A firm that hires out automation to sheet-metal shops needs a six-axis robot standing on its own control pedestal. It loads blanks into small presses and takes out the parts. Each unit goes to a new site every few weeks, travels by fork-lift truck, and is set up by people who are new to robots. Knocks, and runs into the ends of travel, must be expected. Such a run at full speed may spoil only small parts that a fitter changes on site. A damaged lead in the arm must be replaceable on its own.

The maker builds small industrial machines. It has a machine shop, sheet-metal and welding shops, painting, and electrical assembly. Its suppliers offer castings, forgings, extrusions, mouldings, gears, heat treatment and standard drive parts.

| Need | Target or limit |
|---|---|
| Volume | 150 a year |
| Payload, gripper included | 12 kg, centre up to 70 mm from the tool face |
| Reach, base axis to wrist centre | at least 1,600 mm |
| Tool face at that reach, pointing down | 600 to 1,500 mm above the floor |
| Swing about the base | at least 300°; 180° in 3 s at full load and reach |
| Duty | two shifts |
| Pedestal on the floor, all fittings included | at most 900 x 700 mm |
| Mass | at most 400 kg |
| Truck forks to pass underneath | 400 mm wide overall, 80 mm high |
| Floor fixing | four M16 anchors, in a fenced cell |
| Supply | three-phase 220 V, 5 kW; air at 6 bar in 6 mm tube |
| Tool side | ISO 9409-1-40-4-M6; four suction circuits |
| Sealing | IP54 |
| Safety | ISO 10218-1 |

# The design

**What the press line asks of the arm**

The hardest place is the low stack at full distance. With the tool face 600 mm above the floor and pointing down, the wrist centre is at 771 mm. I put the shoulder axis, J2, at 1,257 mm, so the wrist works 486 mm below it.

The links are 740 mm from J2 to J3 and √(880² + 110²) = 887 mm from J3 to the wrist centre, 1,627 mm together. J2 stands 180 mm ahead of J1, which makes the reach 1,807 mm. At 1,600 mm the low stack is √(1,420² + 486²) = 1,501 mm from J2, and the upper arm leans 84° forward of its 95°.

**Where the main choices fall**

| Choice | Taken | Alternative | Why it loses |
|---|---|---|---|
| Shoulder position | 180 mm ahead of J1 | J2 above J1 | The low stack is then 1,672 mm away, beyond 1,627 |
| J1 motor | beside the axis, geared | on the axis | It blocks the centre. Leads round the 254 mm drum must take up 5.76 rad x 127 mm = 732 mm |
| J2 gravity load | 2.3 kW motor alone | 1.5 kW and a gas spring | The motor gives 7.2 x 105 x 0.8 = 605 N m, 206 short, and the spring needs checking at every hire |
| Wrist drives | motors in forearm and wrist | shafts through the forearm | With both motors moved back to the elbow they save (1.6 kg x 0.7 m + 0.7 kg x 0.85 m) x 9.81 = 17 N m at J2, and add bevel gears |
| Arm leads | outside, in a 42 mm conduit | through hollow J2 and J3 | Changing a lead would mean working through both joints |

**Torque, axis by axis**

The masses are estimates. Rated torque is the lesser of what motor and reducer give.

| Axis | Needed, N m | Rated / peak, N m | Drive |
|---|---|---|---|
| J1 | 135 kg m² x 3 rad/s² = 405 | 490 / 1,225 | 1.5 kW, gears 28:82, hollow cycloidal, 95:1 in all |
| J2 | about 811 at rest, arm level | 924 / 2,310 | 2.3 kW, cycloidal 105:1 |
| J3 | about 300 at rest; 118 N x 1.12 m = 132 from the load | 412 / 1,030 | 1.5 kW, cycloidal 81:1 |
| J4 | about 33 at rest | 63 / 157 | 400 W, belt, strain wave, 70:1 |
| J5 | about 33 at rest, 88 in a fast stroke | 52 / 107 | 400 W, belt, strain wave, 67:1 |
| J6 | 18 holds 12 kg 153 mm off axis | 18 / 44 | 150 W, strain wave 50:1 |

J1's bearings are the tighter limit. They allow 1,764 N m of tilt and carry about 1,040 at rest at full reach. The controller therefore slows combined moves to stay under 1,700. J4's bearing allows 580 N m against an estimated 480.

The upper arm is a hollow casting, 146 mm wide at its waist. Counting only its two edge walls, 80 x 9 mm and 68 mm from the middle, J2's full 811 N m gives about 9 MPa. A run into J2's buffer governs: by estimate, 64 kN x 0.14 m = 9.0 kN m gives about 100 MPa. Sand-cast A356-T6 yields near 165, so the notches have to be worked out.

**Ends of travel that may be hit**

J1's soft steel pin, 24 mm thick, meets a block at 166.5°. The drive's peak puts 1,225 / 0.155 = 7.9 kN on it. In a full-speed crash it should bend. With its stud it is 68 mm long and the gap over the mounting plate is 64 mm, so changing it means unbolting the arm from the deck and parting its base from that plate. The block, which unscrews from above, must be made to give first; its strength has to be worked out. J2 has a 50 x 40 mm polyurethane buffer behind and a 30 mm soft pin in front, which comes out only with the upper arm off. A changeable buffer on the turret must be sized to spare that pin, and may cost some of J2's 95°, but not the 84° that the low stack needs. J3 has two 40 x 30 mm buffers. J5 has two of 24 x 12 mm on the wrist. They meet the forearm's edge at 113°, where the bare castings would meet at 120°, and the controller's limit is 110°. A full-speed blow there is about 15 J; loaded like J3's, which take 240 J, each buffer takes 240 x 5.4 / 37.7 = 34 J by its volume. That is for a flat blow: the edge lands 113 - 90 = 23° askew and dents only a part of the buffer, which then takes less. Whether it stops the wrist short of 120° has to be tested. J4 and J6 have no stops and rely on the controller's limits. J4 needs a stop with changeable buffers, which may cost some range; its place between elbow and forearm has to be worked out. J6 needs none: no lead crosses it, and an overrun can spoil only the suction hoses. The crash strokes are estimates. By them J2's blow tilts J1's bearings with 9.0 kN m and J3's with 38 x 0.14 = 5.3, where an emergency stop may bring 3.5. Softer, longer stops or stronger bearings must be worked out.

**A pedestal that is also the cabinet**

Posts of 80 x 40 x 4 mm tube make a 630 x 566 mm frame with a deck at 958 mm. The low rails leave 90 mm for forks. The feet point outward, which spreads the anchors to 738 x 526 mm. At rest the tilt puts 1,040 / 0.526 = 2.0 kN on a pair of anchors, before the machine's weight helps. A J2 crash brings 9.0 / 0.526 = 17 kN, which anchors and floor must be chosen for.

Door and panels close on foam squeezed by at least a third. Two fans blow through filters onto the drives. The three large drives share a 15 ohm braking resistor, which takes 380² / 15 = 9.6 kW. It stands in the outgoing air.

**Materials and processes at 150 a year**

This volume suits sand patterns, laser cutting and turning. Castings get 1.5° of draft and 3 mm of stock where they are machined.

| Pieces | Material | Process |
|---|---|---|
| Posts, rails | S235 | sawn tube, welded |
| Feet, deck, back bars, motor plates | S235 | laser cut; the J5 plate also folded |
| Mounting plate | S235 | flame cut, bored |
| Door, panels, valve box, connector plate | DC01 sheet | laser cut, folded |
| Base drum | cast iron | sand cast, turned |
| Turret, which takes J2's blows | ductile iron | sand cast, milled |
| Upper arm, elbow, forearm, wrist | A356-T6 | sand cast on cores, milled |
| J1 gears | 16MnCr5 | turned, hobbed, case hardened |
| Forearm adapter, tool flange, sleeve, bearing ring | C45 | turned |
| J4 ring, J6 motor mount | 6061-T6 | turned |
| Stop pins | S355, left soft | turned |
| Cable tube | acetal | turned |
| Gaskets | NBR | laser cut |

Motors with brakes and absolute encoders, reducers, bearings, seals, belts, switchgear and the four-circuit vacuum unit are bought.

**Fourteen leads through a turning base**

Thirteen cables and an air tube rise through a 44 mm sleeve on J1. A clamp below and a split cap above hold them, with 483 mm free between. At 165° that is 342° a metre, so I specify torsion cable for 360.

Under the deck the cables end in two connectors. Their crimp contacts can be released one lead at a time, and the glands are split. The wrist's four leads pass through J4's hollow reducer. The J6 motor's own leads leave through a hollow bearing ring on J5 and plug in under a forearm cover. They must unplug at the motor too; whether sockets fit in the wrist has to be worked out.

**Putting it together, and getting back in**

1. Weld and paint the frame, then fit the wired back plate from the open side.
2. Join J1's reducer, turret, base and mounting plate upside down, since their screws enter from below. Bolt the unit to the deck.
3. Add the J1 motor, the J2 drive and the upper arm.
4. Build the elbow and the forearm with its wrist on the bench, then screw them on.
5. Pull in the leads, fill the grease and close the covers.

Both belts have jack screws, one under the elbow's hatch and one under a forearm cover. The turret takes an M12 eye bolt for lifting the arm. It isn't meant for the whole machine, which travels on forks with the arm folded.

**Check against the brief**

| Target | Verdict |
|---|---|
| 150 a year | met: no process here needs more |
| 12 kg at 70 mm | torque met at rest on every axis; fast strokes and the wrist's bearings to be tested |
| Reach 1,600 mm | met: 1,807 mm |
| 600 to 1,500 mm high | met at 1,600 mm reach |
| Swing 300° | met: 330° |
| 180° in 3 s | to be tested; at 120°/s and 3 rad/s² it takes 2.2 s |
| Two shifts | to be tested; held loads are below rated torque |
| 900 x 700 mm | met: 794 x 609 mm over feet, grille and switch handle |
| 400 kg | to be tested; estimate 330 kg |
| Forks 400 x 80 mm | met: 454 mm between feet, 90 mm high |
| Four M16 anchors | met: 20 mm holes |
| 220 V, 5 kW | to be tested over a shift; 16.4 A at power factor 0.8, behind a 25 A breaker; all motors at full rating give 6.25 kW, so the controller needs a power limit |
| Air, four circuits | to be tested with J4 to J6 turning: four 2 m hoses come in the box, to run from the ports on the elbow to the gripper, tied to the forearm's tab. They need 0.37 m round J4, 0.59 m along the forearm, 0.34 m past J5 and 0.28 m for a turn of J6, 1.6 m in all |
| Tool flange | met: four M6 on 40 mm, 25 mm recess, 6 mm dowel hole |
| IP54 | to be tested |
| ISO 10218-1 | missed: the stop circuit has two channels, but J1's block has one fixed place, and the standard asks for adjustable stops, so the mounting plate needs more seats; the rest to be tested |
| End-of-travel crash | missed: the bent pins of J1 and J2 can't be changed with the arm in place, J4 has no stop to save the leads that cross it, and the blows of J2 and J3 overload J1's bearings; the blows themselves to be tested |
| One lead replaceable | missed for the J6 motor's own two leads, which are changed with the motor; the others to be tested |
| Set-up by newcomers | to be tested; until it is anchored, the arm at full reach with 12 kg can tip it: 1,040 N m against 342 x 9.81 x 0.296 = 993. It needs an interlock |
| Knocks | not shown; the switch handle stands 17 mm beyond the feet and needs a guard |

Weak spots I accept:

- J1's bearings rely on the controller to limit combined moves.
- J2 has only 14% over its held load.
- A suction frame whose centre lies well beyond 70 mm will overload J5 in fast strokes.

The conduit is exposed to sheet edges too, as are the motor leads where they run outside it on turret and elbow, and a cut motor lead can give a shock. I don't accept that: all these leads need cut-resistant sleeves, tested for room and bending. In the conduit the sleeve goes inside, since the conduit must slide in its guide.

Open points, not yet in the model that follows:

- Holding up release: stops on three axes, the sleeves on the leads, the J6 motor's sockets, the upper arm's notches, J1's bearings in a crash, its adjustable stops, the anchoring interlock, the handle's guard, the power limit.

design.py (build123d, millimetres) builds the pieces and their assembly, and ends with product, the parts list, where each made piece names the folder of its shop programs. Its other words: bodies: what moves as one, the first standing still; joins: how the copies of a body hold; joints: a tree, each at 0 in the pose drawn; stops: copies that meet at the end of a range; couples: gears, screws, belts and cables; cables: drawn only; order: each copy with the way it comes from, and how far; show: about six seconds of the product at work; stands: false if it is held, hung or bolted down; mounted: what a wall, door or bench holds; yearly: how many are made in a year; spec: the ratings, loads, sizes and flows of such a product; drives: what moves each axis; tools: tool points with their payload. Part 1 of 7:

FILE: design.py
"""Six-axis press-tending robot, 12 kg, on a welded pedestal that is also its control cabinet."""

import math
from collections import namedtuple
from functools import cache

from build123d import *


# ---------------------------------------------------------------- patterns and kinds of holes

COARSE = {3: 0.5, 4: 0.7, 5: 0.8, 6: 1, 8: 1.25, 10: 1.5, 12: 1.75, 16: 2}
CLEARANCE = {3: 3.4, 4: 4.5, 5: 5.5, 6: 6.6, 8: 9, 10: 11, 12: 13.5, 16: 17.5}
COUNTERBORE = {3: 6.5, 4: 8, 5: 10, 6: 11, 8: 15, 10: 18, 12: 20, 16: 26}
CAP_HEAD = {3: (5.5, 2.5), 4: (7, 3), 5: (8.5, 4), 6: (10, 5), 8: (13, 6), 10: (16, 8), 12: (18, 10), 16: (24, 14)}  # ISO 4762: head, key
BUTTON_HEAD = {3: (5.7, 1.65, 2), 4: (7.6, 2.2, 2.5), 5: (9.5, 2.75, 3), 6: (10.5, 3.3, 4), 10: (17.5, 5.5, 6)}  # ISO 7380: head, height, key
CLINCH = {3: (4.2, 6.3, 1.5), 4: (5.4, 7.9, 2)}  # self-clinching nuts: hole, body, height
FIT, WIDE_FIT = 0.04, 0.12  # a pilot's play, taken off the spigot; the wider one in milled bores over 100
LEAD = 0.5  # lead-in chamfer of bores and spigots
DRAFT = 1.5
DRILL_POINT = 0.3  # of its diameter
STOCK = 3  # left on castings where they are machined
CENTRE = ((0, 0),)
MARK = 3  # zero marks: two drilled dots meet across each joint and show the motor's turn; the encoder's reading from calibration gives the rest

# way: the side that the tool or the screw's head is on; level: along that axis; points: on the two other axes, in the order x, y, z; frame: of a hole on a slant
Holes = namedtuple("Holes", "kind way level points d depth through pitch frame", defaults=(False, 0, Location()))
Screws = namedtuple("Screws", "frame way level points d length standard", defaults=("ISO4762",))


def polar(radius, angle, at=(0, 0)):
    return at[0] + radius * math.cos(math.radians(angle)), at[1] + radius * math.sin(math.radians(angle))


def circle_of(count, d, start=0, at=(0, 0)):
    return tuple(polar(d / 2, start + 360 * k / count, at) for k in range(count))


def both(half):
    return -half, half


def grid(us, vs):
    return tuple((u, v) for u in us for v in vs)


def square(pitch, at=(0, 0)):
    return grid((at[0] - pitch / 2, at[0] + pitch / 2), (at[1] - pitch / 2, at[1] + pitch / 2))


def about(at, points):
    return tuple((at[0] + u, at[1] + v) for u, v in points)


def spot(way, level, at=(0, 0)):
    return Vector({"X": (level, *at), "Y": (at[0], level, at[1]), "Z": (*at, level)}[way[-1]])


def sense(way):
    return -1 if way[0] == "-" else 1


def facing(way, level, at=(0, 0)):
    """A place on a face, with its z pointing out of that face."""
    return Plane(spot(way, level, at), x_dir=(0, 1, 0) if way[-1] == "X" else (1, 0, 0), z_dir=spot(way, sense(way))).location


def drilled(way, level, points, d, depth, through=True):
    return [Holes("drilled", way, level, points, d, depth, through)]


def cleared(way, level, points, screw, depth):
    return drilled(way, level, points, CLEARANCE[screw], depth)


def sunk(way, level, points, d, depth):
    return [Holes("sunk", way, level, points, d, depth)]


def counterbored(way, level, points, screw, sink, depth):
    return cleared(way, level, points, screw, depth) + sunk(way, level, points, COUNTERBORE[screw], sink)


def tapped(way, level, points, d, depth, through=False, pitch=0):
    return [Holes("tapped", way, level, points, d, depth, through, pitch or COARSE[d])]


def reamed(way, level, points, d, depth, through=False):
    return [Holes("reamed", way, level, points, d, depth, through)]


def marked(way, level, at, depth=2, d=MARK):
    return drilled(way, level, (at,), d, depth, False)


def bored(way, level, d, depth, at=(0, 0), through=False):
    """A seat or pilot bore, H7, with a lead-in."""
    return [Holes("bored", way, level, (at,), d, depth, through)]


def slanted(frame, rows):
    return [row._replace(frame=frame) for row in rows]


def recessed(way, level, d, depth, at=(0, 0), through=False):
    """A round clearance."""
    return [Holes("recessed", way, level, (at,), d, depth, through)]


# ---------------------------------------------------------------- axes

J1_X = 30  # the arm stands this far ahead of the pedestal's middle
TURRET_Z = 1052
SHOULDER = (180, 205)  # J2, ahead of J1 and above the turret's underside
UPPER_ARM = 740  # J2 to J3
ELBOW_RISE = 110  # J3 to the forearm's axis
FOREARM = 880  # J3 to the wrist centre
PAYLOAD = 12  # kg
SWING, LEAN, DIP, ROLL, BEND = 5, 36, 16.3, -6, 2

# ---------------------------------------------------------------- pedestal

LENGTH, WIDTH = 630, 566
POST, POST_WALL, POST_CORNER = (80, 40), 4, 6
RAIL_WIDTH, LOW_RAIL, TOP_RAIL, RAIL_WALL, RAIL_CORNER = 40, 60, 50, 3, 5
SILL, LINTEL = 150, 900  # the openings' lower and upper edges
FRAME_TOP = LINTEL + TOP_RAIL
SIDE_OPENING, END_OPENING = LENGTH - 2 * POST[0], WIDTH - 2 * POST[1]
POST_AT = ((LENGTH - POST[0]) / 2, (WIDTH - POST[1]) / 2)
FOOT, FOOT_CORNER, FOOT_HEEL, ANCHOR, ANCHOR_HOLE = (170, 66, 20), 10, 48, 94, 20  # M16 anchors; heel and anchor from the post's middle
DECK, DECK_INSET, DECK_HOLE = 8, 2, 160
DECK_HOLD_DOWN = about((J1_X, 0), grid(both(160), both(70)))  # hold the deck on the mill; the mounting plate covers them
DECK_TOP = FRAME_TOP + DECK
RIB_SPAN = 200
# The connector plate hangs from the front rib. Its shelf holds the harness clamp on the J1 axis; its web, the plugs that part arm and cabinet
HANGER, HANGER_X, HANGER_Z, HANGER_FLANGE, HANGER_SHELF = (170, 304, 3), J1_X + (RIB_SPAN - RAIL_WIDTH) / 2, 792, 30, 124
CLAMP_Z, HANGER_AIR_AT = HANGER_Z - HANGER[1] / 2 + HANGER[2], (60, 692)
CONNECTOR, CONNECTOR_FLANGE, CONNECTOR_REAR, CONNECTORS = (43, 120, 28), (140, 5), 12, grid(both(45), (HANGER_Z,))  # power, signal
CONNECTOR_CUT, CONNECTOR_SCREWS = (35, 112), grid(both(16), both(65))  # size 24B, EN 175301-801
HOOD_HEIGHT, HOOD_GLAND, HOOD_LUG, HOOD_SCREWS = 72, (42, 28, 70), 8, grid(both(27), (0,))  # the gland's diameter, length and height
PLATE, PLATE_THICK, PLATE_BOLTS = 360, 30, square(280)
PLATE_TOP = DECK_TOP + PLATE_THICK
SHEET, BEND_RADIUS, PANEL_GAP, PANEL_LIP, RELIEF = 2, 2, 2, 15, 2
LUG, LUG_THICK = 30, 8
JOINT_SEAL, JOINT_SEAL_DEPTH = 3, 13  # foam strip in the joints of door and panels, squeezed by a third
DOOR_SILL, DOOR_GAP = 317, 3
SIDE_PANEL = (SIDE_OPENING - 2 * PANEL_GAP, LINTEL - SILL - 2 * PANEL_GAP)
REAR_PANEL = (END_OPENING - 2 * PANEL_GAP, SIDE_PANEL[1])
SOCKET_PANEL = (REAR_PANEL[0], DOOR_SILL - SILL - 2 * PANEL_GAP)
DOOR = (REAR_PANEL[0], LINTEL - PANEL_GAP - DOOR_SILL - DOOR_GAP + PANEL_GAP)
PANEL_Z, SOCKET_PANEL_Z, DOOR_Z = (SILL + LINTEL) / 2, (SILL + DOOR_SILL) / 2, LINTEL - PANEL_GAP - DOOR[1] / 2
FLOOR, FLOOR_NOTCH_GAP = (LENGTH - 52, WIDTH - 52), 0.5  # welded all round
DOOR_CORNER = (5, 5, 6)  # welded into each corner relief of the door, which is then closed
GRILLE, GRILLE_THICK, LOUVRES = 150, 13, 11
# The fans blow in through the door's filters onto the drives; the air leaves by the side grille
FAN, FAN_THICK, FAN_PITCH, FAN_HOLE, GRILLE_BOSS = 120, 38, 105, 116, 10.5  # 120 mm fan: holes 105 apart
SIDE_GRILLE, DOOR_GRILLES = (-148, 300), ((-106, 700), (106, 700))
RATING_PLATE, RATING_AT, RATING_SCREWS = (122, 72, 1), (122, 302), grid((-56, 56), (-31, 31))
LABEL, LABEL_AT = (84, 60, 0.3), (0, 854)
HINGE, HINGE_LEAF, KNUCKLE, HINGE_ZS, DOOR_SWING = (50, 54), 4, 10, (414, 746), 120
HINGE_AXIS = (LENGTH / 2 + KNUCKLE / 2, -END_OPENING / 2 + PANEL_GAP / 2)
HINGE_REACH, HINGE_PITCH = 17, 36  # screws: from the pin, and apart
LATCH, LATCH_AT, LATCH_BARREL, LATCH_PEG, LATCH_SQUARE = (24, 90), (183, 528), 16, 50, 8
CAM, CAM_DEPTH, DOOR_BUFFER = (46, 18, 3), PANEL_LIP + 1 + LUG_THICK, (15, 15)  # the door squeezes the buffer by 1, which keeps the cam on its lug
CAM_RAMP, CAM_RAMP_ANGLE = 2, 20  # the cam's leading edge draws the door in by this much
PANEL_THREAD, INLET_THREAD, PANEL_PLAY = 22, 32, 0.5  # 22 mm panel parts, IEC 60947-5-1; the mains inlet has an M32 barrel
INLET_AT, PRESS_SOCKET_AT, PENDANT_AT, STOP_AT, RESET_AT = (-148, 240), (-148, 190), (0, 266), (66, 266), (-8, 234)
LARGE_BLANKS, SMALL_BLANKS = ((-66, 266), (-66, 202)), ((0, 202), (66, 202), (130, 234))
AIR_INLET_AT = (0, 260)  # on the rear panel
PANEL_PARTS = (PRESS_SOCKET_AT, PENDANT_AT, STOP_AT, RESET_AT, *LARGE_BLANKS, *SMALL_BLANKS)
ISOLATOR, ISOLATOR_AT, ISOLATOR_SCREWS = (48, 48, 60), (-150, 700), square(36)  # on the far side panel
ISOLATOR_PLATE, ISOLATOR_KNOB, ISOLATOR_SPINDLE, ISOLATOR_HOLE = (64, 5), (40, 30), (6, 14), 10
GUARD, GUARD_PITCH, GUARD_POST = (100, 18, 6), 80, 12
LOW_GUARD_AT, LOW_GUARD, HIGH_GUARD_AT, HIGH_GUARD = (-112, -168), 22, (122, 168), 36  # on the mounting plate
GUARD_SCREWS = grid((-GUARD_PITCH / 2, GUARD_PITCH / 2), (0,))
GUARD_PIN, GUARD_PIN_AT = (4, 45), about(HIGH_GUARD_AT, ((-17, 0),))

# Back plate and what it carries, as seen through the door
BACK_PLATE, BACK_X, BACK_Z = (420, 670, 4), -250, 525
BAR, BAR_ZS, BACK_SCREWS = (END_OPENING, 30, 6), (205, 845), (-195, 195)
Device = namedtuple("Device", "width height depth")
LARGE_DRIVE, LARGE_DRIVES = Device(80, 160, 180), grid((-166, -80, 6), (720,))
SMALL_DRIVE, SMALL_DRIVES = Device(44, 160, 150), grid((76, 126, 176), (720,))
CONTROLLER, CONTROLLER_AT = Device(150, 110, 55), (110, 320)
FILTER, FILTER_AT = Device(60, 90, 45), (-170, 320)
BATTERY, BATTERY_AT = Device(50, 30, 26), (184, 520)
EAR, EAR_THICK = 16, 3
DIN_RAIL, RAIL_AT, RAIL_SCREWS = (360, 35, 7.5), (-23, 510), grid((-160, 0, 160), (0,))  # top-hat rail, EN 60715
BREAKER, BREAKER_AT, WRIST_BREAKER_AT = Device(54, 84, 70), (-152, RAIL_AT[1]), (-96, RAIL_AT[1])
SMALL_BREAKER, SMALL_BREAKER_AT = BREAKER._replace(width=18), (-190, RAIL_AT[1])
CONTACTOR, CONTACTORS = Device(45, 80, 90), grid((-44, 3), (RAIL_AT[1],))
SAFETY_RELAY, SAFETY_RELAY_AT = Device(45, 100, 115), (52, RAIL_AT[1])
SUPPLY, SUPPLY_AT = Device(63, 125, 115), (114, RAIL_AT[1])
DISTRIBUTOR, DISTRIBUTOR_AT = Device(70, 40, 40), (-96, 427)
BOARD, BOARD_AT, BOARD_HOLES, BOARD_POST = (130, 80, 1.6), (-50, 345), grid((-60, 0, 60), (-35, 35)), 10
BOARD_SUPPLY, BOARD_INPUTS, BOARD_OUTPUTS, BOARD_HEADER = (-44, -32), (30, -32), grid((-47, -31, -15, 15, 31, 47), (32,)), 9
EARTH_BLOCK, EARTH_BLOCK_AT, EARTH_WAYS, EARTH_PITCH = Device(160, 44, 16), (-50, 256), 10, 15  # ways in each of its two rows

# The braking resistor stands on the floor, in the air that leaves by the side grille; its cool end, with the terminals, is at the rear
RESISTOR, RESISTOR_AT, RESISTOR_BOX, RESISTOR_FOOT, RESISTOR_SCREWS = (260, 90, 80), (30, -195), 50, (16, 2), grid(both(138), both(25))

# Earth studs inside the socket panel, door, side panels and rear panel, and on the floor
SOCKET_EARTH_AT, DOOR_EARTH_AT, VENT_EARTH_AT, SIDE_EARTH_AT, REAR_EARTH_AT, FLOOR_EARTH_AT = (-196, 240), (-205, 600), (-100, 460), (-120, 420), (0, 174), (-40, -70)
EARTH_STUD, STUD_FLANGE, EARTH_RING = (5, 12), (6.5, 1), (5.3, 10, 1.6)

# Harness: nine leads lie round the J3 motor's cable; those of J1 and J2 run beside this bundle
POWER_CABLE, ENCODER_CABLE, AIR_TUBE = (11, 13, 11, 8, 8, 8), 5, 6
BUNDLE_LEADS = (ENCODER_CABLE, *(d for power in POWER_CABLE[3:] for d in (power, ENCODER_CABLE)), ENCODER_CABLE, AIR_TUBE)
BUNDLE_Y, BUNDLE_RING, ENTRY_TWIST = -7, circle_of(len(BUNDLE_LEADS), 21), 49.6
TURRET_LEADS = (((-7.5, 13), POWER_CABLE[0]), ((-16.5, 6.5), ENCODER_CABLE), ((5.5, 14), POWER_CABLE[1]), ((16, 5.5), ENCODER_CABLE))
LOOP_LEADS, BOX_LEADS = (((0, -3), POWER_CABLE[2]), ((0, 6), ENCODER_CABLE)), (((0, 3.5), ENCODER_CABLE), ((0, -3.5), AIR_TUBE))
FOREARM_LEADS = (((6, -6), POWER_CABLE[4]), ((6, 6), ENCODER_CABLE), ((-6, -6), POWER_CABLE[5]), ((-6, 6), ENCODER_CABLE))  # y, z
POWER_SEATS, SIGNAL_SEATS = circle_of(6, 24), circle_of(7, 18)  # in the hoods' glands

# ---------------------------------------------------------------- bought drive units, catalogue sizes

# sockets: diameters of the power-and-brake socket and of the smaller one for the encoder, or of the outlets of flying leads; setback: of the latter, behind the brake
# drum: the diameter of the brake's housing, where it is round; seal: bore, diameter and width of the lip seal on a shaft that runs in a reducer's grease
Servo = namedtuple("Servo", "name side pilot circle screw flange shaft reach key length brake encoder sockets setback kg torque drum seal", defaults=(0, ()))
SHAFT_COLLAR, FLYING_LEADS = (28, 7), (6, 5)  # the large motors' shaft shoulder: diameter, and height over the flange; the small motor's power and encoder lead
SHAFT_SEAL_Z, SHAFT_SEAL_WALL = 1.5, 3  # the seal's seat: its floor over the flange, and the wall round it
BIG_SERVO = Servo("AC servo motor 2.3 kW 220 V 11 N m, 130 flange, shaft oil seal, 24 V brake, 17-bit absolute encoder", 130, 110, 145, 8, 14, 22, 55, 6, 215, 36, 38, (34, 20), 16, 11, 11, 96,
                  seal=(SHAFT_COLLAR[0], 40, 5))
MID_SERVO = BIG_SERVO._replace(name="AC servo motor 1.5 kW 220 V 7.2 N m, 130 flange, shaft oil seal, 24 V brake, 17-bit absolute encoder", length=165, kg=7.2, torque=7.2, drum=0)
WRIST_SERVO = Servo("AC servo motor 400 W 220 V 1.27 N m, 60 flange, 24 V brake, 17-bit absolute encoder", 60, 50, 70, 4, 7, 14, 30, 5, 130, 30, 24, (19, 12), 6.5, 1.6, 1.27)
TOOL_SERVO = Servo("AC servo motor 150 W 220 V 0.48 N m, 40 flange, shaft oil seal, 24 V brake, 17-bit absolute encoder, flying leads", 40, 30, 46, 4, 5, 8, 25, 3, 125, 30, 26, (12, 10), 6.5, 0.7, 0.48,
                   seal=(8, 14, 4))

# z runs from the case's seat toward the output; screws: (size, points)
Cycloid = namedtuple("Cycloid", "name ratio flange thick spigot back nose front output face case_screws output_screws dowel kg")
CLUSTERS = circle_of(3, 128, 60)
J2_UNIT = Cycloid("cycloidal reducer 1080 N m, 105:1, with input gear", 105, 250, 18, 190, 30, 204, 48, 176, 56,
                  (10, circle_of(12, 226)), (6, tuple(p for at in CLUSTERS for p in circle_of(6, 30, 30, at))), (8, CLUSTERS[1:2]), 17)
J3_UNIT = Cycloid("cycloidal reducer 412 N m, 81:1, with input gear", 81, 216, 16, 170, 30, 170, 22, 130, 28,
                  (8, circle_of(12, 196, 15)), (10, tuple(polar(46, a) for a in (55, 90, 125, 235, 270, 305))), (8, (polar(46, 180),)), 9.5)
J1_NAME, J1_RATIO = "hollow cycloidal reducer 490 N m, 32.54:1, with sun gear and its 6812 bearing", 32.54
J1_FLANGE, J1_THICK, J1_SPIGOT, J1_BACK, J1_OUTPUT, J1_FACE = 222, 20, 182, 22, 140, -48
J1_CASE_SCREWS, J1_OUTPUT_SCREWS, J1_DOWEL, SUN_SCREWS = circle_of(8, 204, 22.5), circle_of(9, 110), (polar(55, 20),), circle_of(6, 82)
SUN_FLANGE, SUN_TOP = 96, 38
# The forearm and 12 kg tilt J4's bearing with 180 N m at rest and 480 N m in a fast stroke
J4_NAME = "hollow strain wave reducer size 32, 50:1, crossed-roller output bearing for 580 N m"
# The wrist and 12 kg ask 33 N m of J5 at rest and 88 N m in a fast stroke
J5_NAME = "strain wave reducer size 20, 100:1, 52 N m, 107 N m peak, input shaft, crossed-roller output bearing"
J6_NAME = "strain wave reducer size 17, 50:1, crossed-roller output bearing"
WAVE_RATIO, J5_RATIO = 50, 100
BELT_PITCH, BELT_WIDTH, BELT_THICK, PULLEY_WIDTH = 3, 8, 1.4, 16  # HTD 3M
J4_BELT, J4_PULLEYS, J5_BELT, J5_PULLEYS = 94, (44, 62), 128, (42, 28)  # teeth; the motor's pulley first


def pulley_d(teeth):
    return teeth * BELT_PITCH / math.pi - 0.76


def belt_centres(belt, pulleys):
    free, step = (belt - sum(pulleys) / 2) * BELT_PITCH, (pulleys[1] - pulleys[0]) * BELT_PITCH / math.pi
    return (free + math.sqrt(free * free - 2 * step * step)) / 4


# ---------------------------------------------------------------- base and J1

DRUM, DRUM_HEIGHT, DRUM_ROOM, DRUM_FLOOR = 254, 62, 228, 20
FLUTES, FLUTE_RADIUS, FLUTE_DEPTH = 24, 20, 2.5
DRUM_HOLE_TURN, DRUM_HOLE_Z = -45, 13
BASE_SPIGOT, BASE_SPIGOT_DEPTH = 150, 8
BASE_SCREWS, BASE_DOWEL = circle_of(8, 196, 22.5), (polar(98, 0),)
CARRIER_SEAT = TURRET_Z + J1_FACE - PLATE_TOP
SLEEVE, SLEEVE_BORE, SLEEVE_COLLAR, SLEEVE_COLLAR_THICK, SLEEVE_LENGTH, PRESS = 50, 44, 54, 4, 162, 0.08
SEAL_CORD, SEAL_GROOVE, BASE_SEAL = 3, (4, 2.3), 88  # O-rings are squeezed by 23%
GREASE_WAY, DRAIN, DRAIN_AT, DRAIN_Z, DRAIN_SLANT = 8.5, 7, (-36, 0), 7, 13  # J1 drains through its carrier and the base's floor to a plug at the rear
SEAT_PRESS = 0.02  # the reamed seats of m6 dowels are this much under size
# Each reducer's carrier is centred by its pilot and only clocked by its dowel: a diamond pin, whose two lands face along the circle that it stands on
DIAMOND_PIN, DIAMOND_SHANK, DIAMOND_LAND, DIAMOND_FLANK = (8, 18), 10, 2, 30
# The J1 stop meets at 166.5 degrees. Its pin bears the drive's peak torque (7.9 kN) unharmed; struck at full speed and reach (730 J),
# it bends at 35 kN through 21 mm, and is then replaced. Its collar and stud bear 1.6 times that.
STOP_RADIUS, STOP_PIN, STOP_PIN_LENGTH, STOP_COLLAR, STOP_FLATS = 155, 24, 52, (40, 6), 21
STOP_THREAD, STOP_PITCH, STOP_STUD, STOP_BOSS = 20, 1.5, 16, (34, 31)
STOP_BLOCK, STOP_BLOCK_SCREWS, STOP_SCREW, STOP_PAD, STOP_PAD_Z = (48, 32, 42), grid((-13, 13), (0,)), 12, (22, 8), 28
MODULE, PINION_TEETH, WHEEL_TEETH, BACKLASH = 2, 28, 82, 0.1
J1_MOTOR_AT = (-MODULE * (PINION_TEETH + WHEEL_TEETH) / 2, 0)
WHEEL_FACE, WHEEL_BORE, WHEEL_SHOULDER, WHEEL_Z = 18, 53, 70, 36
# The pinion's hub bears on the collar of the motor's shaft; an end screw and washer draw it up, and its nose stands 1 past the shaft
PINION_FACE, PINION_HUB, PINION_NOSE, PINION_LENGTH, PINION_Z, END_WASHER = 20, 42, (34, 10), 49, 25, (6.6, 28, 4)
# Centre gear and sun run in two bearings, between the shoulders of carrier and turret; the lower one carries their weight
SUN_BEARING, SUN_BEARING_Z, CENTRE_BEARING, END_PLAY = (60, 78, 10), -4, (65, 85, 10), 0.3  # 6812 and 6813
CENTRE_SEAL = (50, 65, 8)  # DIN 3760
SEAL_LIP, SEAL_PRESS = 0.5, 0.3  # the free seal is so much smaller than its shaft, and larger than its seat

# ---------------------------------------------------------------- turret

RING, RING_TOP, RING_FLUTES, RING_FLUTE_TOP = 262, 86, (-100, -88, -76, -64, -52), 50
TAIL, TAIL_WIDTH, TAIL_TOP, TAIL_FRONT, TAIL_CORNER = -184, 152, 107, -104, 25
HOUSING, HOUSING_WIDTH, HOUSING_FOOT, HOUSING_HEEL = 278, 76, 226, (62, 70)
SHELF_WIDTH, SHELF_TOP, SHELF_FRONT = 75, 72, 252
DISH, DISH_FLOOR = 246, 57
HOLLOW = ((122, 14), (208, 14), (224, 40), (212, 58), (122, 58))  # lightens the shelf
EYE, EYE_ANGLE, EYE_WIDTH = 34, 84, 22
GEAR_ROOM, GEAR_ROOF, PINION_ROOM, PINION_FLOOR, PINION_WELL = 176, 60, 100, 21, (32, 9)  # the well clears the pinion's end screw
J1_MOTOR_Z, J2_MOTOR_Y, MOTOR_POCKET, MOTOR_PAD = 81, 54, 133, 184
REDUCER_ROOM, MOTOR_THREAD = 34, 13  # depths of the J2 and J3 bores, and of the motors' threads, which end short of the grease
CONDUIT = 42
J2_BUFFER, BUFFER_AT, PAD_Z = (50, 40), (40, -57), 82
CLIP_AT, CLIP_TURN, CLIP_REACH, CLIP_RISE, CLIP_PITCH = (-18, -92), -30, 34, 36, 16
CLIP_SCREWS = circle_of(2, CLIP_PITCH, CLIP_TURN, CLIP_AT)
SIDE_HOLES, RIM_SCREW = ((2, 66), (22, 70), (-8, 78)), (polar(133, -25, SHOULDER),)
J1_PLUG_AT, J1_PLUG_Y, VENTS = ((0, 44),), 127, grid((8,), (-68, 68))  # grease filler; vents, which are opened for filling
J2_OUTLETS = about(SHOULDER, grid((0,), (-80, 80)))  # grease drain and vent, beside the motor
CAP, CAP_FLANGE, CAP_HEIGHT, CAP_SCREWS = 60, (83, 4), 22, circle_of(2, 75, 90)  # closes the cable sleeve and turns with the turret
CAP_SEAT, CAP_RECESS = 85, 84  # spot faced in one holding with the J1 bores
HOIST_AT, HOIST_Z = (SHOULDER[0], 41), SHOULDER[1] + HOUSING / 2 - 4  # takes an M12 eye bolt
HORN, HORN_SIDE, HORN_FOOT = (126, 168), -48, 20  # the J2 stop pin lands on it: radii of its face, its y, and the z of its root
PLUG_WASHER = (10.2, 14, 1)  # DIN 7603

# ---------------------------------------------------------------- upper arm: x runs from J2 to J3, the outer face looks toward -y

SHOULDER_END, WAIST, ELBOW_END = 121, 73, 89  # half widths
ARM_BACK, ARM_WALL, RIM, CROWN = -82, 9, 17, 22
ARM_RIM = ((-130, -130), (-50, -130), (30, -131), (120, -146), (200, -165), (300, -179), (420, -179), (540, -166), (640, -147), (740, -130), (840, -110))
SHOULDER_HUB, ELBOW_HUB, PILOT_DEPTH = 200, 156, 4
HUB_ROOM, HUB_PLATE, HUB_RELIEF, COLUMN, ELBOW_COLUMN = 164, 20, 32, 56, 32
HUB_SEAL, HUB_SEAL_DEPTH = (HUB_RELIEF - 4, 2), 1.5  # O-ring round the grease way
CORE_HOLES, CORE_HOLE = grid((200, 375, 550), (0,)), 70
CLAMP_AT, CLAMP_TURN, CLAMP_Y, CLAMP_PITCH, CLAMP_RISE = (380, 12), 14, -201, 66, 25  # the crown is milled flat under the clamp
ELBOW_EYE = 34
EDGE_RIB, EDGE_RIB_X, EDGE_RIB_TOP = (36, 24, 8), 434, -176  # on the rear edge, beside the clamp
J2_WASHER, J3_WASHER = (6.4, 12, 1.6), (10.5, 20, 2)  # 300 HV, under the carrier screws: 190 MPa on the casting; friction then holds 2630 and 1780 N m

# The stops lie just past the controller's limits. At full speed and reach with 12 kg, weight included, J2 brings 590 J and J3 240 J.
# J2 back: a rib cast on the arm's back lands on the turret's buffer, which gives 18 mm, or 7.5 degrees, at 64 kN.
# J3, both ways: a cast lug backs two buffers, which give 13 mm, or 5.3 degrees, at 38 kN. Their studs only keep the buffers in place.
# J2 forward: a padded pin of soft steel meets the turret's horn. It bears the drive's peak torque and the arm's weight (21 kN) unharmed, and bends at 46 kN
# through 13 mm, or 5 degrees; its socket then bears 210 MPa. Buffer or pin is replaced after such a crash
J2_STOPS, J3_STOPS, J3_BUFFER, BUFFER_STUD = (-71, 96), (-85.5, 75.5), (40, 30), 8
RIB_TOP, RIB_BACK, RIB_BOW, RIB_WEB = -29, 150, 114, (-28, 60, -58)  # x of its two sides; z, z and top of its web to the hub
J2_PIN, J2_PIN_SEAT, J2_PIN_PRESS, J2_PIN_BOSS, J2_PIN_SLEEVE = (30, 110), 56, 0.04, 56, (29.5, 38, 22)
J2_PIN_RADIUS, J2_PIN_TURN = 148, -29
J3_LUG, J3_LUG_RADIUS, J3_LUG_LAG, J3_LUG_TOP, J3_LUG_ROOT = (44, 40), 140, 25, -38, -110  # its radius from J3, and degrees behind the arm's middle line
SEAT_FLOOR = ARM_BACK + 2  # the buffers' seats are milled down to here
STOP_EAR, STOP_EAR_SIDE = ((0, 20), (0, -68), (56, -58), (16, 20)), 77  # on the elbow: beyond the buffer's face, and outward from its middle

# at: the middle of a face on the arm; way: the angle of its normal; width; y: the buffer's axis
StopFace = namedtuple("StopFace", "at way width y")
REAR_TURN, HORN_TURN, LUG_TURN = J2_STOPS[0] - 90, J2_PIN_TURN + 90 - J2_STOPS[1], 180 - J3_LUG_LAG
REAR_FACE = StopFace(polar(BUFFER_AT[0] - SHOULDER[0], REAR_TURN, polar(PAD_Z + J2_BUFFER[1] - SHOULDER[1], REAR_TURN + 90)), REAR_TURN - 90, J2_BUFFER[0] - 4, BUFFER_AT[1])
J2_PIN_AT = polar(J2_PIN_RADIUS, J2_PIN_TURN)
J3_LUG_AT = polar(J3_LUG_RADIUS, LUG_TURN, (UPPER_ARM, 0))
J3_BUFFER_SEATS = [StopFace(polar(J3_LUG[1] / 2, way, J3_LUG_AT), way, J3_LUG[0], SEAT_FLOOR + 1 + J3_BUFFER[0] / 2) for way in (LUG_TURN - 90, LUG_TURN + 90)]

# ---------------------------------------------------------------- elbow: origin on J3, x along the forearm

ELBOW_REAR, ELBOW_FRONT, ELBOW_TOP, ELBOW_BOTTOM, ELBOW_SIDE, ELBOW_WALL = -48, 226, 188, 33, 75, 9
ELBOW_SECTION = ((-50, 30), (-75, 52), (-75, 120), (-56, 191), (78, 191), (78, 41), (50, 40), (50, 30))
J3_DRUM, BELLY_SIDE, BELLY_TIP, BELLY_ROOT = 224, 57, (222, 36), (108, -28)
J3_SEAT, J3_MOTOR_Y, J3_RECESS, J3_POCKET, J3_POCKET_TOP = -54, 2, 226, 200, 69
FRONT_WALL = 16
WINDOW, HATCH_RIM, HATCH_DEPTH, HATCH_WALL = (20, 204, 78, 174), 11, 26, 4.5  # x0, x1, z0, z1
HATCH_SCREWS = grid((WINDOW[0] - 5, WINDOW[1] + 5), (92, 126, 160))
ENTRY_AT, ENTRY_PAD, ENTRY_THREAD, ENTRY_BEND = (90, 142), 54, 36, 35
BOX, BOX_SHEET, BOX_X, BOX_POST, TOP_SEAT = (262, 170, 100), SHEET, 118, 22, 185
BOX_SCREWS, BOX_GLAND, LID_SCREWS, LID_SCREW_DROP = grid((-22, 66), (-44, 44)), (-70, 0), (-66, 62), 9
BOX_PORTS = ((-54, 14), (-12, 14), (30, 44), (30, 74))  # on the front wall: y, z
BOX_RIB, BOX_RIB_X = (12, 4, 160), -96  # welded across its floor, underneath
VALVES, VALVE_AT, VALVE_SCREWS = (70, 60, 46), (20, 0), grid((-42, 42), (0,))
LOOP_GLAND, LOOP_THREAD, BOX_THREAD = (140, 18), 25, 20  # on the far side of the belly
J3_OUTLETS, J3_OUTLET_Y = grid((-78, 78), (0,)), 4  # grease drain and vent, beside the motor
CORNER_HOLE = (-30, 179)

# J4: z runs forward from the elbow's front face
J4_RING, J4_RING_LENGTH, J4_PILOT, J4_PILOT_DEPTH = 150, 34, 120, 15
J4_BODY, J4_FLANGE, J4_THICK, J4_SEAT, J4_OUTPUT, J4_FACE, J4_SHAFT, J4_BORE, J4_WAY = 110, 142, 7, 20, 100, 38, 45, 36, 72
J4_RING_SCREWS, J4_CASE_SCREWS, J4_OUTPUT_SCREWS = circle_of(8, 132, 22.5), circle_of(8, 132), circle_of(8, 80)
J4_POSTS, J4_POST, J4_PLATE = (polar(50, 48), polar(50, 110)), 40, 5
JACK_BLOCK, JACK_BLOCK_AT, JACK_RISE = (12, 12, 22), (-8, J4_POSTS[0][1]), 16  # on the motor plate: its screw pushes on the first post, and tightens the belt
KEY_HOLE = 14  # in the elbow's rear wall, in line with each post, for setting the belt
J4_MOTOR_AT, J4_MOTOR_Z = (belt_centres(J4_BELT, J4_PULLEYS), 0), -J4_PILOT_DEPTH - J4_POST - J4_PLATE
ADAPTER, ADAPTER_Z, ADAPTER_THICK = 134, 35, 15
TUBE, TUBE_BORE, TUBE_FLANGE, TUBE_LENGTH = 33, 29, 46, 94
NECK_SCREWS, NECK_DOWEL = circle_of(8, 116, 22.5), (polar(58, 90),)

# ---------------------------------------------------------------- forearm: origin at the wrist centre

ROOT = ELBOW_FRONT + ADAPTER_Z - FOREARM
ROOT_FLANGE, ROOT_THICK, NECK, NECK_COLLAR, NECK_BORE = 152, 31, 88, 104, 70
HALF_WIDTH, HALF_HEIGHT, COVER_START, FORK_ROOT, FORK_GAP, CHEEK = 63, 54, -311, -88, 45, 156
# x, half width, half height, half width of the top, half height of the side
TAPER = ((-470, 34, 34, 16, 20), (-450, 48, 45, 24, 31), (-422, 57, 54, 34, 35), (-335, 92, 54, 63, 38))  # ends in a land to stand on
TAPER_ROOM = ((-462, 28, 28, 14, 16), (-420, 48, 46, 30, 31), (-335, 80, 46, 57, 34), (-323, 80, 46, 57, 34))
ROOM, ROOM_NEAR, ROOM_FAR, CROSS_WALL = 46, -50, 47, 10
NEAR_WINDOW, FAR_WINDOW = (-286, -102, 38), (-186, -104, 32)  # x0, x1, half height
GASKET, GASKET_SQUEEZED = 1, 0.8  # 50 Shore A
COVER_HEIGHT, COVER_WALL, COVER_FACE, COVER_BOSS, COVER_SEAT = 29, 4.5, 38, 61, 6
COVER_Y = HALF_WIDTH + GASKET_SQUEEZED
COVER_ROOM, COVER_BOSS_ROOM = 42, 49  # half heights inside
COVER_SCREWS = (*grid((-296, -104), (-48, 48)), polar(55, 40), polar(55, -40))
UNDER_HOLES, LEAD_CLAMP_SCREWS = grid((-396, -340, -190, -140), (0,)), ((-300, 30), (-260, 30))
CHEEK_HOLES = tuple(polar(70, angle) for angle in (-115, -85, -55))
HOSE_TAB, HOSE_TAB_TURN, HOSE_TAB_SCREW, HOSE_TAB_HOLE = (102, 28, 6), 45, 61, 8  # on the root flange, for tying the tool's hoses: its tip's radius, width and thickness
LEAD_CLAMP, LEAD_CLAMP_FOOT, LEAD_CLAMP_BORE = (16, 60, 66), 24, 30  # its upright's thickness, width and height
J5_MOTOR_AT, J5_MOTOR_Y, J5_PLATE = (-belt_centres(J5_BELT, J5_PULLEYS), 0), 55, 4
J5_PLATE_SIZE, J5_PLATE_SCREWS, J5_TAB, SLOT_TRAVEL = (-66, 52, 34), grid((-54, 43), (-25, 25)), (24, 22), 4  # about the motor
ADJUSTER, ADJUSTER_X, ADJUSTER_SCREWS, JACK_Y = (12, 40, 14), -228, grid((0,), (-13, 13)), 71
J5_FLANGE, J5_BODY, J5_SEAT, J5_OUTPUT, J5_FACE = 93, 72, 55, 56, 42
J5_CASE_SCREWS, J5_OUTPUT_SCREWS = circle_of(8, 83, 22.5), circle_of(6, 40, 30)
J5_BELT_Y = 77
SIDE_BEARING, SIDE_SHOULDER, SIDE_SEAT = (70, 90, 10), 84, -52  # 6814
SIDE_FLOAT = 0.5  # end play of its sliding seat and play of the trunnion's recess: the J5 reducer alone locates the wrist
TRUNNION_BORE, TRUNNION_COLLAR, TRUNNION_LENGTH, TRUNNION_SCREWS, TRUNNION_SINK = 50, 75, 28, circle_of(4, 60, 45), 2.5  # the heads lie below the J6 leads' way
TRUNNION_PRESS, LEAD_PRESS = 0.6, 2.4  # each grommet, free, is so much larger than its bore
TRUNNION_RECESS, TRUNNION_RELIEF = 2, 0.4  # the ring seats on the floor of its recess in the wrist, and its collar stands clear
TRUNNION_GRIP, GRIP_SEATS = (7, 14), circle_of(2, 8)  # where a grommet in its bore grips the J6 motor's power and encoder leads
# The J6 motor's flying leads plug into two couplings, which stand free under the near cover
COUPLING_PLATE, COUPLING_X, COUPLING_TAB, COUPLING_SCREWS = (81, 60, 3), -220, 23, grid((-74.5,), both(20))  # the screws: from the tab
COUPLING_WAY, COUPLINGS, COUPLING_COLLAR, COUPLING_STEM = (-66, -26, 12), grid(both(20), (13.5,)), (19, 7), 13  # notches for the leads: from, to, half the web between them
CIRCLIP = (67, 78, 2.5)  # DIN 471, 70

# ---------------------------------------------------------------- wrist and tool

WRIST_HUB, WRIST_SIDE, WRIST_TOP, WRIST_BEVEL, WRIST_FRONT = 140, 44, 49, 19, 120
WRIST_ROOM, WRIST_ROOM_SIDE, WRIST_TUNNEL = 114, 31, 61
# J5 stops, both ways: a buffer on the wrist meets the edge of the forearm's fork at 113 degrees; the bare castings would meet at 120
J5_BUFFER, J5_BUFFER_STUD, J5_BUFFER_AT = (24, 12), 6, (85, 0)
J5_BUFFER_SEATS = [(way, sense(way) * (WRIST_TOP - 0.5)) for way in ("+Z", "-Z")]
J6_FLANGE, J6_THICK, J6_PILOT, J6_BACK, J6_BARREL, J6_OUTPUT, J6_FACE = 88, 6, 66, 14, 70, 66, 20
J6_CASE_SCREWS, J6_OUTPUT_SCREWS, J6_MOUNT_SCREWS = circle_of(6, 79, 30), circle_of(6, 58, 15), circle_of(4, 54)
J6_MOUNT, J6_MOUNT_LENGTH, J6_MOUNT_PILOT = 64, 18, 44
FLANGE_BASE, FLANGE_BASE_THICK, FLANGE, FLANGE_LENGTH = 68, 5, 50, 31
FLANGE_SCREWS, FLANGE_DOWEL, FLANGE_RECESS = circle_of(4, 40, 45), (polar(20, 0),), 25  # ISO 9409-1-40-4-M6
RECESS_DEPTH, ROD_THREAD, ROD_PITCH, ROD_STUD = 6, 14, 1.5, 22
ROD_FLATS, ROD_STEPS = 30, ((36, 8), (18, 77), (16, 155))  # diameter, up to; drawn up to 20 kN, the collar bears 55 MPa and holds 64 N m
TOOL_FACE = WRIST_FRONT + J6_FACE + FLANGE_LENGTH

# ---------------------------------------------------------------- where the links stand

WORLD = Location()
ON_PLATE = Pos(J1_X, 0, PLATE_TOP)
ON_J1 = Pos(J1_X, 0, TURRET_Z)
ON_TURRET = ON_J1 * Rot(0, 0, SWING)
ON_ARM = ON_TURRET * Pos(SHOULDER[0], 0, SHOULDER[1]) * Rot(0, -90 - LEAN, 0)
ON_ELBOW = ON_ARM * Pos(UPPER_ARM, 0, 0) * Rot(0, 90 + LEAN + DIP, 0)
ON_FOREARM = ON_ELBOW * Pos(FOREARM, 0, ELBOW_RISE) * Rot(ROLL, 0, 0)
ON_WRIST = ON_FOREARM * Rot(0, BEND, 0)


# ---------------------------------------------------------------- features, used inside BuildPart


def spun(profile):
    """The solid that a profile of (radius, z) sweeps about z."""
    points = [p for p, q in zip(profile, [*profile[1:], profile[0]]) if p != q]
    return Solid.revolve(Face(Wire.make_polygon([(r, 0, z) for r, z in points])), 360, Axis.Z)


def turn(profile, mode=Mode.ADD):
    with BuildSketch(Plane.XZ) as section:
        Polygon(*profile, align=None)
    revolve(section.sketch, Axis.Z, mode=mode)


def rod(d, start, end, at=(0, 0), way="Z", bore=0, mode=Mode.ADD):
    low, length = min(start, end), abs(end - start)
    add(facing(way, low, at) * spun([(bore / 2, 0), (d / 2, 0), (d / 2, length), (bore / 2, length)]), mode=mode)


def slab(xs, ys, zs, mode=Mode.ADD):
    with Locations((min(xs), min(ys), min(zs))):
        Box(*(abs(b - a) for a, b in (xs, ys, zs)), align=Align.MIN, mode=mode)


def core_depth(row):
    """How deep a blind tapped hole is drilled."""
    return row.depth + 2.5 * row.pitch


def drill(rows):
    for row in rows:
        r, depth = row.d / 2, row.depth + 0.01 * row.through
        profile = [(0, 0), (r, 0), (r, -depth), (0, -depth)]
        if row.kind == "tapped" and not row.through:
            profile[-1:] = [(r - row.pitch / 2, -depth), (r - row.pitch / 2, -core_depth(row)), (0, -core_depth(row))]
        if row.kind == "drilled" and not row.through:
            profile[-1] = (0, -depth - DRILL_POINT * row.d)
        if row.kind == "bored":
            profile[1:2] = [(r + LEAD, 0), (r, -LEAD)]
        tool = spun(profile)
        add([row.frame * facing(row.way, row.level, at) * tool for at in row.points], mode=Mode.SUBTRACT)


def in_hole(row, at, depth=0):
    """A point on a hole's axis."""
    return (row.frame * Pos(spot(row.way, row.level - sense(row.way) * depth, at))).position


def threads(rows):
    return [{"male": False, "d": row.d, "pitch": row.pitch, "from": in_hole(row, at), "to": in_hole(row, at, row.depth)} for row in rows if row.kind == "tapped" for at in row.points]


def male(d, pitch, start, end):
    return [{"male": True, "d": d, "pitch": pitch, "from": [0, 0, start], "to": [0, 0, end]}]


def drafted(outline, axis, *ends, angle=DRAFT, mode=Mode.ADD):
    """Extrudes a sketch along an axis to each of the levels, narrowing by the draft."""
    face, halves = outline.sketch.face(), []
    for end in ends:
        step = spot(axis, end - face.center().dot(spot(axis, 1)))
        prism = Solid.extrude(face, step)
        walls = [f for f in prism.faces() if abs(f.normal_at().dot(step.normalized())) < 0.5]
        halves.append(prism.draft(walls, Plane(face.center(), z_dir=step), angle))
    add(halves[0].fuse(*halves[1:]) if halves[1:] else halves[0], mode=mode)


def on_y(y):
    """For sketches in x and z; their normal is -y."""
    return Plane.XZ.offset(-y)


def lying_at(shape, axis, level):
    """The edges of a shape that lie in one plane across an axis."""
    index = "XYZ".index(axis)
    return [e for e in shape.edges() if all(abs(tuple(e @ t)[index] - level) < 0.001 for t in (0, 0.3, 0.7, 1))]


# ---------------------------------------------------------------- base


@cache
def base_casting():
    with BuildPart() as casting:
        with BuildSketch(Plane.XY.offset(-STOCK), mode=Mode.PRIVATE) as drum:
            Circle(DRUM / 2)
            with PolarLocations(DRUM / 2 + FLUTE_RADIUS - FLUTE_DEPTH, FLUTES, 180 / FLUTES):
                Circle(FLUTE_RADIUS, mode=Mode.SUBTRACT)
        drafted(drum, "Z", DRUM_HEIGHT + STOCK)
        with BuildSketch(Plane.XY.offset(-STOCK), mode=Mode.PRIVATE) as spigot:
            Circle(BASE_SPIGOT / 2 + STOCK)
        drafted(spigot, "Z", -BASE_SPIGOT_DEPTH - STOCK)
        fillet(min(lying_at(casting.part, "Z", -STOCK), key=lambda e: (e @ 0).length), 3)
        with BuildSketch(Plane.XY.offset(DRUM_FLOOR), mode=Mode.PRIVATE) as room:
            Circle(DRUM_ROOM / 2)
        drafted(room, "Z", 2 * DRUM_HEIGHT, angle=-DRAFT, mode=Mode.SUBTRACT)
        fillet(lying_at(casting.part, "Z", DRUM_FLOOR), 4)
    return casting.part


BASE_HOLES = (cleared("-Z", -BASE_SPIGOT_DEPTH, J1_OUTPUT_SCREWS, 10, BASE_SPIGOT_DEPTH + CARRIER_SEAT)
              + tapped("-Z", 0, BASE_SCREWS, 12, DRUM_FLOOR, True)
              + reamed("-Z", 0, BASE_DOWEL, 10, DRUM_FLOOR, True) + reamed("+Z", CARRIER_SEAT, J1_DOWEL, 8, BASE_SPIGOT_DEPTH + CARRIER_SEAT, True)
              + drilled("+Z", CARRIER_SEAT, (DRAIN_AT,), DRAIN, CARRIER_SEAT - DRAIN_Z - 1, False) + drilled("-X", -DRUM / 2, ((0, DRAIN_Z),), GREASE_WAY, DRUM / 2 + DRAIN_AT[0] + 4, False)
              + tapped("-X", -DRUM / 2, ((0, DRAIN_Z),), 10, 14) + marked("+Y", DRUM / 2, (0, DRUM_HEIGHT - 6), 3)
              + slanted(Rot(0, 0, DRUM_HOLE_TURN), tapped("+X", DRUM / 2, ((0, DRUM_HOLE_Z),), 10, 12)))

BASE_BORES = (bored("+Z", DRUM_FLOOR, J1_OUTPUT, DRUM_FLOOR - CARRIER_SEAT) + recessed("+Z", CARRIER_SEAT, BASE_SEAL + 2 * SEAL_CORD, SEAL_GROOVE[1])
              + bored("-Z", -BASE_SPIGOT_DEPTH, SLEEVE, BASE_SPIGOT_DEPTH + CARRIER_SEAT, through=True))


def make_base():
    pilot = (BASE_SPIGOT - WIDE_FIT) / 2
    with BuildPart() as base:
        add(base_casting())
        turn([(0, -BASE_SPIGOT_DEPTH), (pilot - LEAD, -BASE_SPIGOT_DEPTH), (pilot, LEAD - BASE_SPIGOT_DEPTH), (pilot, 0), (DRUM, 0), (DRUM, DRUM_HEIGHT), (0, DRUM_HEIGHT)], Mode.INTERSECT)
        drill(BASE_BORES + BASE_HOLES)
    return base.part


# ---------------------------------------------------------------- turret


def tangent_point(start, centre, radius, side):
    span = Vector(centre) - Vector(start)
    return polar(math.sqrt(span.length ** 2 - radius ** 2), math.degrees(math.atan2(span.Y, span.X) + side * math.asin(radius / span.length)), start)


@cache
def turret_casting():
    foot = (HOUSING_FOOT, -STOCK - 2)
    chin, nape = tangent_point(foot, SHOULDER, HOUSING / 2, -1), tangent_point(HOUSING_HEEL, SHOULDER, HOUSING / 2, 1)
    landing = [polar(J2_PIN_SLEEVE[1] / 2, HORN_TURN - 90, polar(radius, HORN_TURN, SHOULDER)) for radius in HORN[::-1]]
    with BuildPart() as housing:
        with BuildSketch(Plane.XZ, mode=Mode.PRIVATE) as side:
            with BuildLine():
                Polyline(nape, HOUSING_HEEL, (HOUSING_HEEL[0], foot[1]), foot, chin)
                ThreePointArc(chin, polar(HOUSING / 2, 90, SHOULDER), nape)
            make_face()
            fillet(side.vertices().sort_by_distance((*foot, 0))[0], 30)
        drafted(side, "Y", -STOCK, HOUSING_WIDTH)
        fillet(lying_at(housing.part, "Y", HOUSING_WIDTH), 5)
        with BuildSketch(on_y(DISH_FLOOR), mode=Mode.PRIVATE) as dish, Locations(SHOULDER):
            Circle(DISH / 2)
        drafted(dish, "Y", 2 * HOUSING_WIDTH, angle=-5, mode=Mode.SUBTRACT)
        fillet(lying_at(housing.part, "Y", DISH_FLOOR), 5)
    with BuildPart() as shelf:
        with BuildSketch(Plane.XZ, mode=Mode.PRIVATE) as side:
            Polygon((HOUSING_HEEL[0], foot[1]), foot, (SHELF_FRONT, SHELF_TOP), (HOUSING_HEEL[0], SHELF_TOP), align=None)
            fillet(side.vertices().sort_by_distance((*foot, 0))[0], 30)
        drafted(side, "Y", -SHELF_WIDTH)
        fillet(lying_at(shelf.part, "Y", -SHELF_WIDTH), 4)
    with BuildPart() as horn:
        with BuildSketch(Plane.XZ, mode=Mode.PRIVATE) as side:
            Polygon((HOUSING_FOOT, HORN_FOOT), *landing, (HOUSING_FOOT - 16, SHELF_TOP + 10), align=None)
            fillet(side.vertices().sort_by(Axis.X)[-1], 4)
        drafted(side, "Y", HORN_SIDE)
    with BuildPart() as casting:
        with BuildSketch(Plane.XY.offset(-10)) as plan:
            Circle(RING / 2)
            with Locations((TAIL / 2, 0)):
                RectangleRounded(2 - TAIL, TAIL_WIDTH, TAIL_CORNER)
            fillet([v for v in plan.vertices() if abs(math.hypot(v.X, v.Y) - RING / 2) < 0.01 and v.X < 0], 12)
        extrude(amount=TAIL_TOP + 20)
        with BuildSketch(Plane.XZ, mode=Mode.PRIVATE) as side:
            Polygon((TAIL, foot[1] - 0.5), (RING, foot[1] - 0.5), (RING, RING_TOP + 2), (TAIL_FRONT + 8, RING_TOP + 2), (TAIL_FRONT, TAIL_TOP), (TAIL, TAIL_TOP), align=None)
        drafted(side, "Y", *both(RING / 2 + 5), mode=Mode.INTERSECT)
        for angle in RING_FLUTES:
            with Locations(polar(RING / 2 + FLUTE_RADIUS - FLUTE_DEPTH, angle)):
                add(spun([(0, -20), (FLUTE_RADIUS, -20), (FLUTE_RADIUS, RING_FLUTE_TOP), (FLUTE_RADIUS - 5, RING_FLUTE_TOP + 3), (0, RING_FLUTE_TOP + 3)]), mode=Mode.SUBTRACT)
        add([housing.part, shelf.part, horn.part])
        with BuildSketch(Plane.XZ, mode=Mode.PRIVATE) as eye, Locations(polar(HOUSING / 2 - 6, EYE_ANGLE, SHOULDER)):
            Circle(EYE / 2)
        drafted(eye, "Y", -STOCK, EYE_WIDTH)
    return casting.part


@cache
def turret_cores():
    """The gear room, the J2 bore, and the hollow in the shelf, each with its prints."""
    with BuildPart() as gears:
        rod(GEAR_ROOM, -40, GEAR_ROOF)
        fillet(lying_at(gears.part, "Z", GEAR_ROOF), 3)
        rod(SLEEVE - 4, 0, RING_TOP + 30)
        rod(PINION_ROOM, PINION_FLOOR, TAIL_TOP, J1_MOTOR_AT)
        rod(STOP_BOSS[0], 0, STOP_BOSS[1], (-STOP_RADIUS, 0), mode=Mode.SUBTRACT)
        with BuildSketch(Plane.XY.offset(J1_MOTOR_Z + STOCK)), Locations(J1_MOTOR_AT):
            RectangleRounded(MOTOR_POCKET - 2 * STOCK, MOTOR_POCKET - 2 * STOCK, POCKET_CORNER - STOCK)
        extrude(amount=50)
    with BuildPart() as bore:
        rod(J2_UNIT.spigot - 2 * STOCK, -30, REDUCER_ROOM - STOCK, SHOULDER, "Y")
        rod(BIG_SERVO.pilot - 2 * STOCK, 0, HOUSING_WIDTH + 20, SHOULDER, "Y")
    with BuildPart() as hollow:
        with BuildSketch(on_y(12 - SHELF_WIDTH)) as side:
            Polygon(*HOLLOW, align=None)
            fillet(side.vertices(), 8)
        extrude(amount=-SHELF_WIDTH - HOUSING_WIDTH - 50)
    return gears.part, bore.part, hollow.part


def motor_screws(servo):
    return circle_of(4, servo.circle, 45) if servo.side > 40 else circle_of(2, servo.circle, 45)


BEARING_TOP, J2_SEAT, POCKET_CORNER = GEAR_ROOF + CENTRE_BEARING[2], J2_UNIT.flange + 10, 11
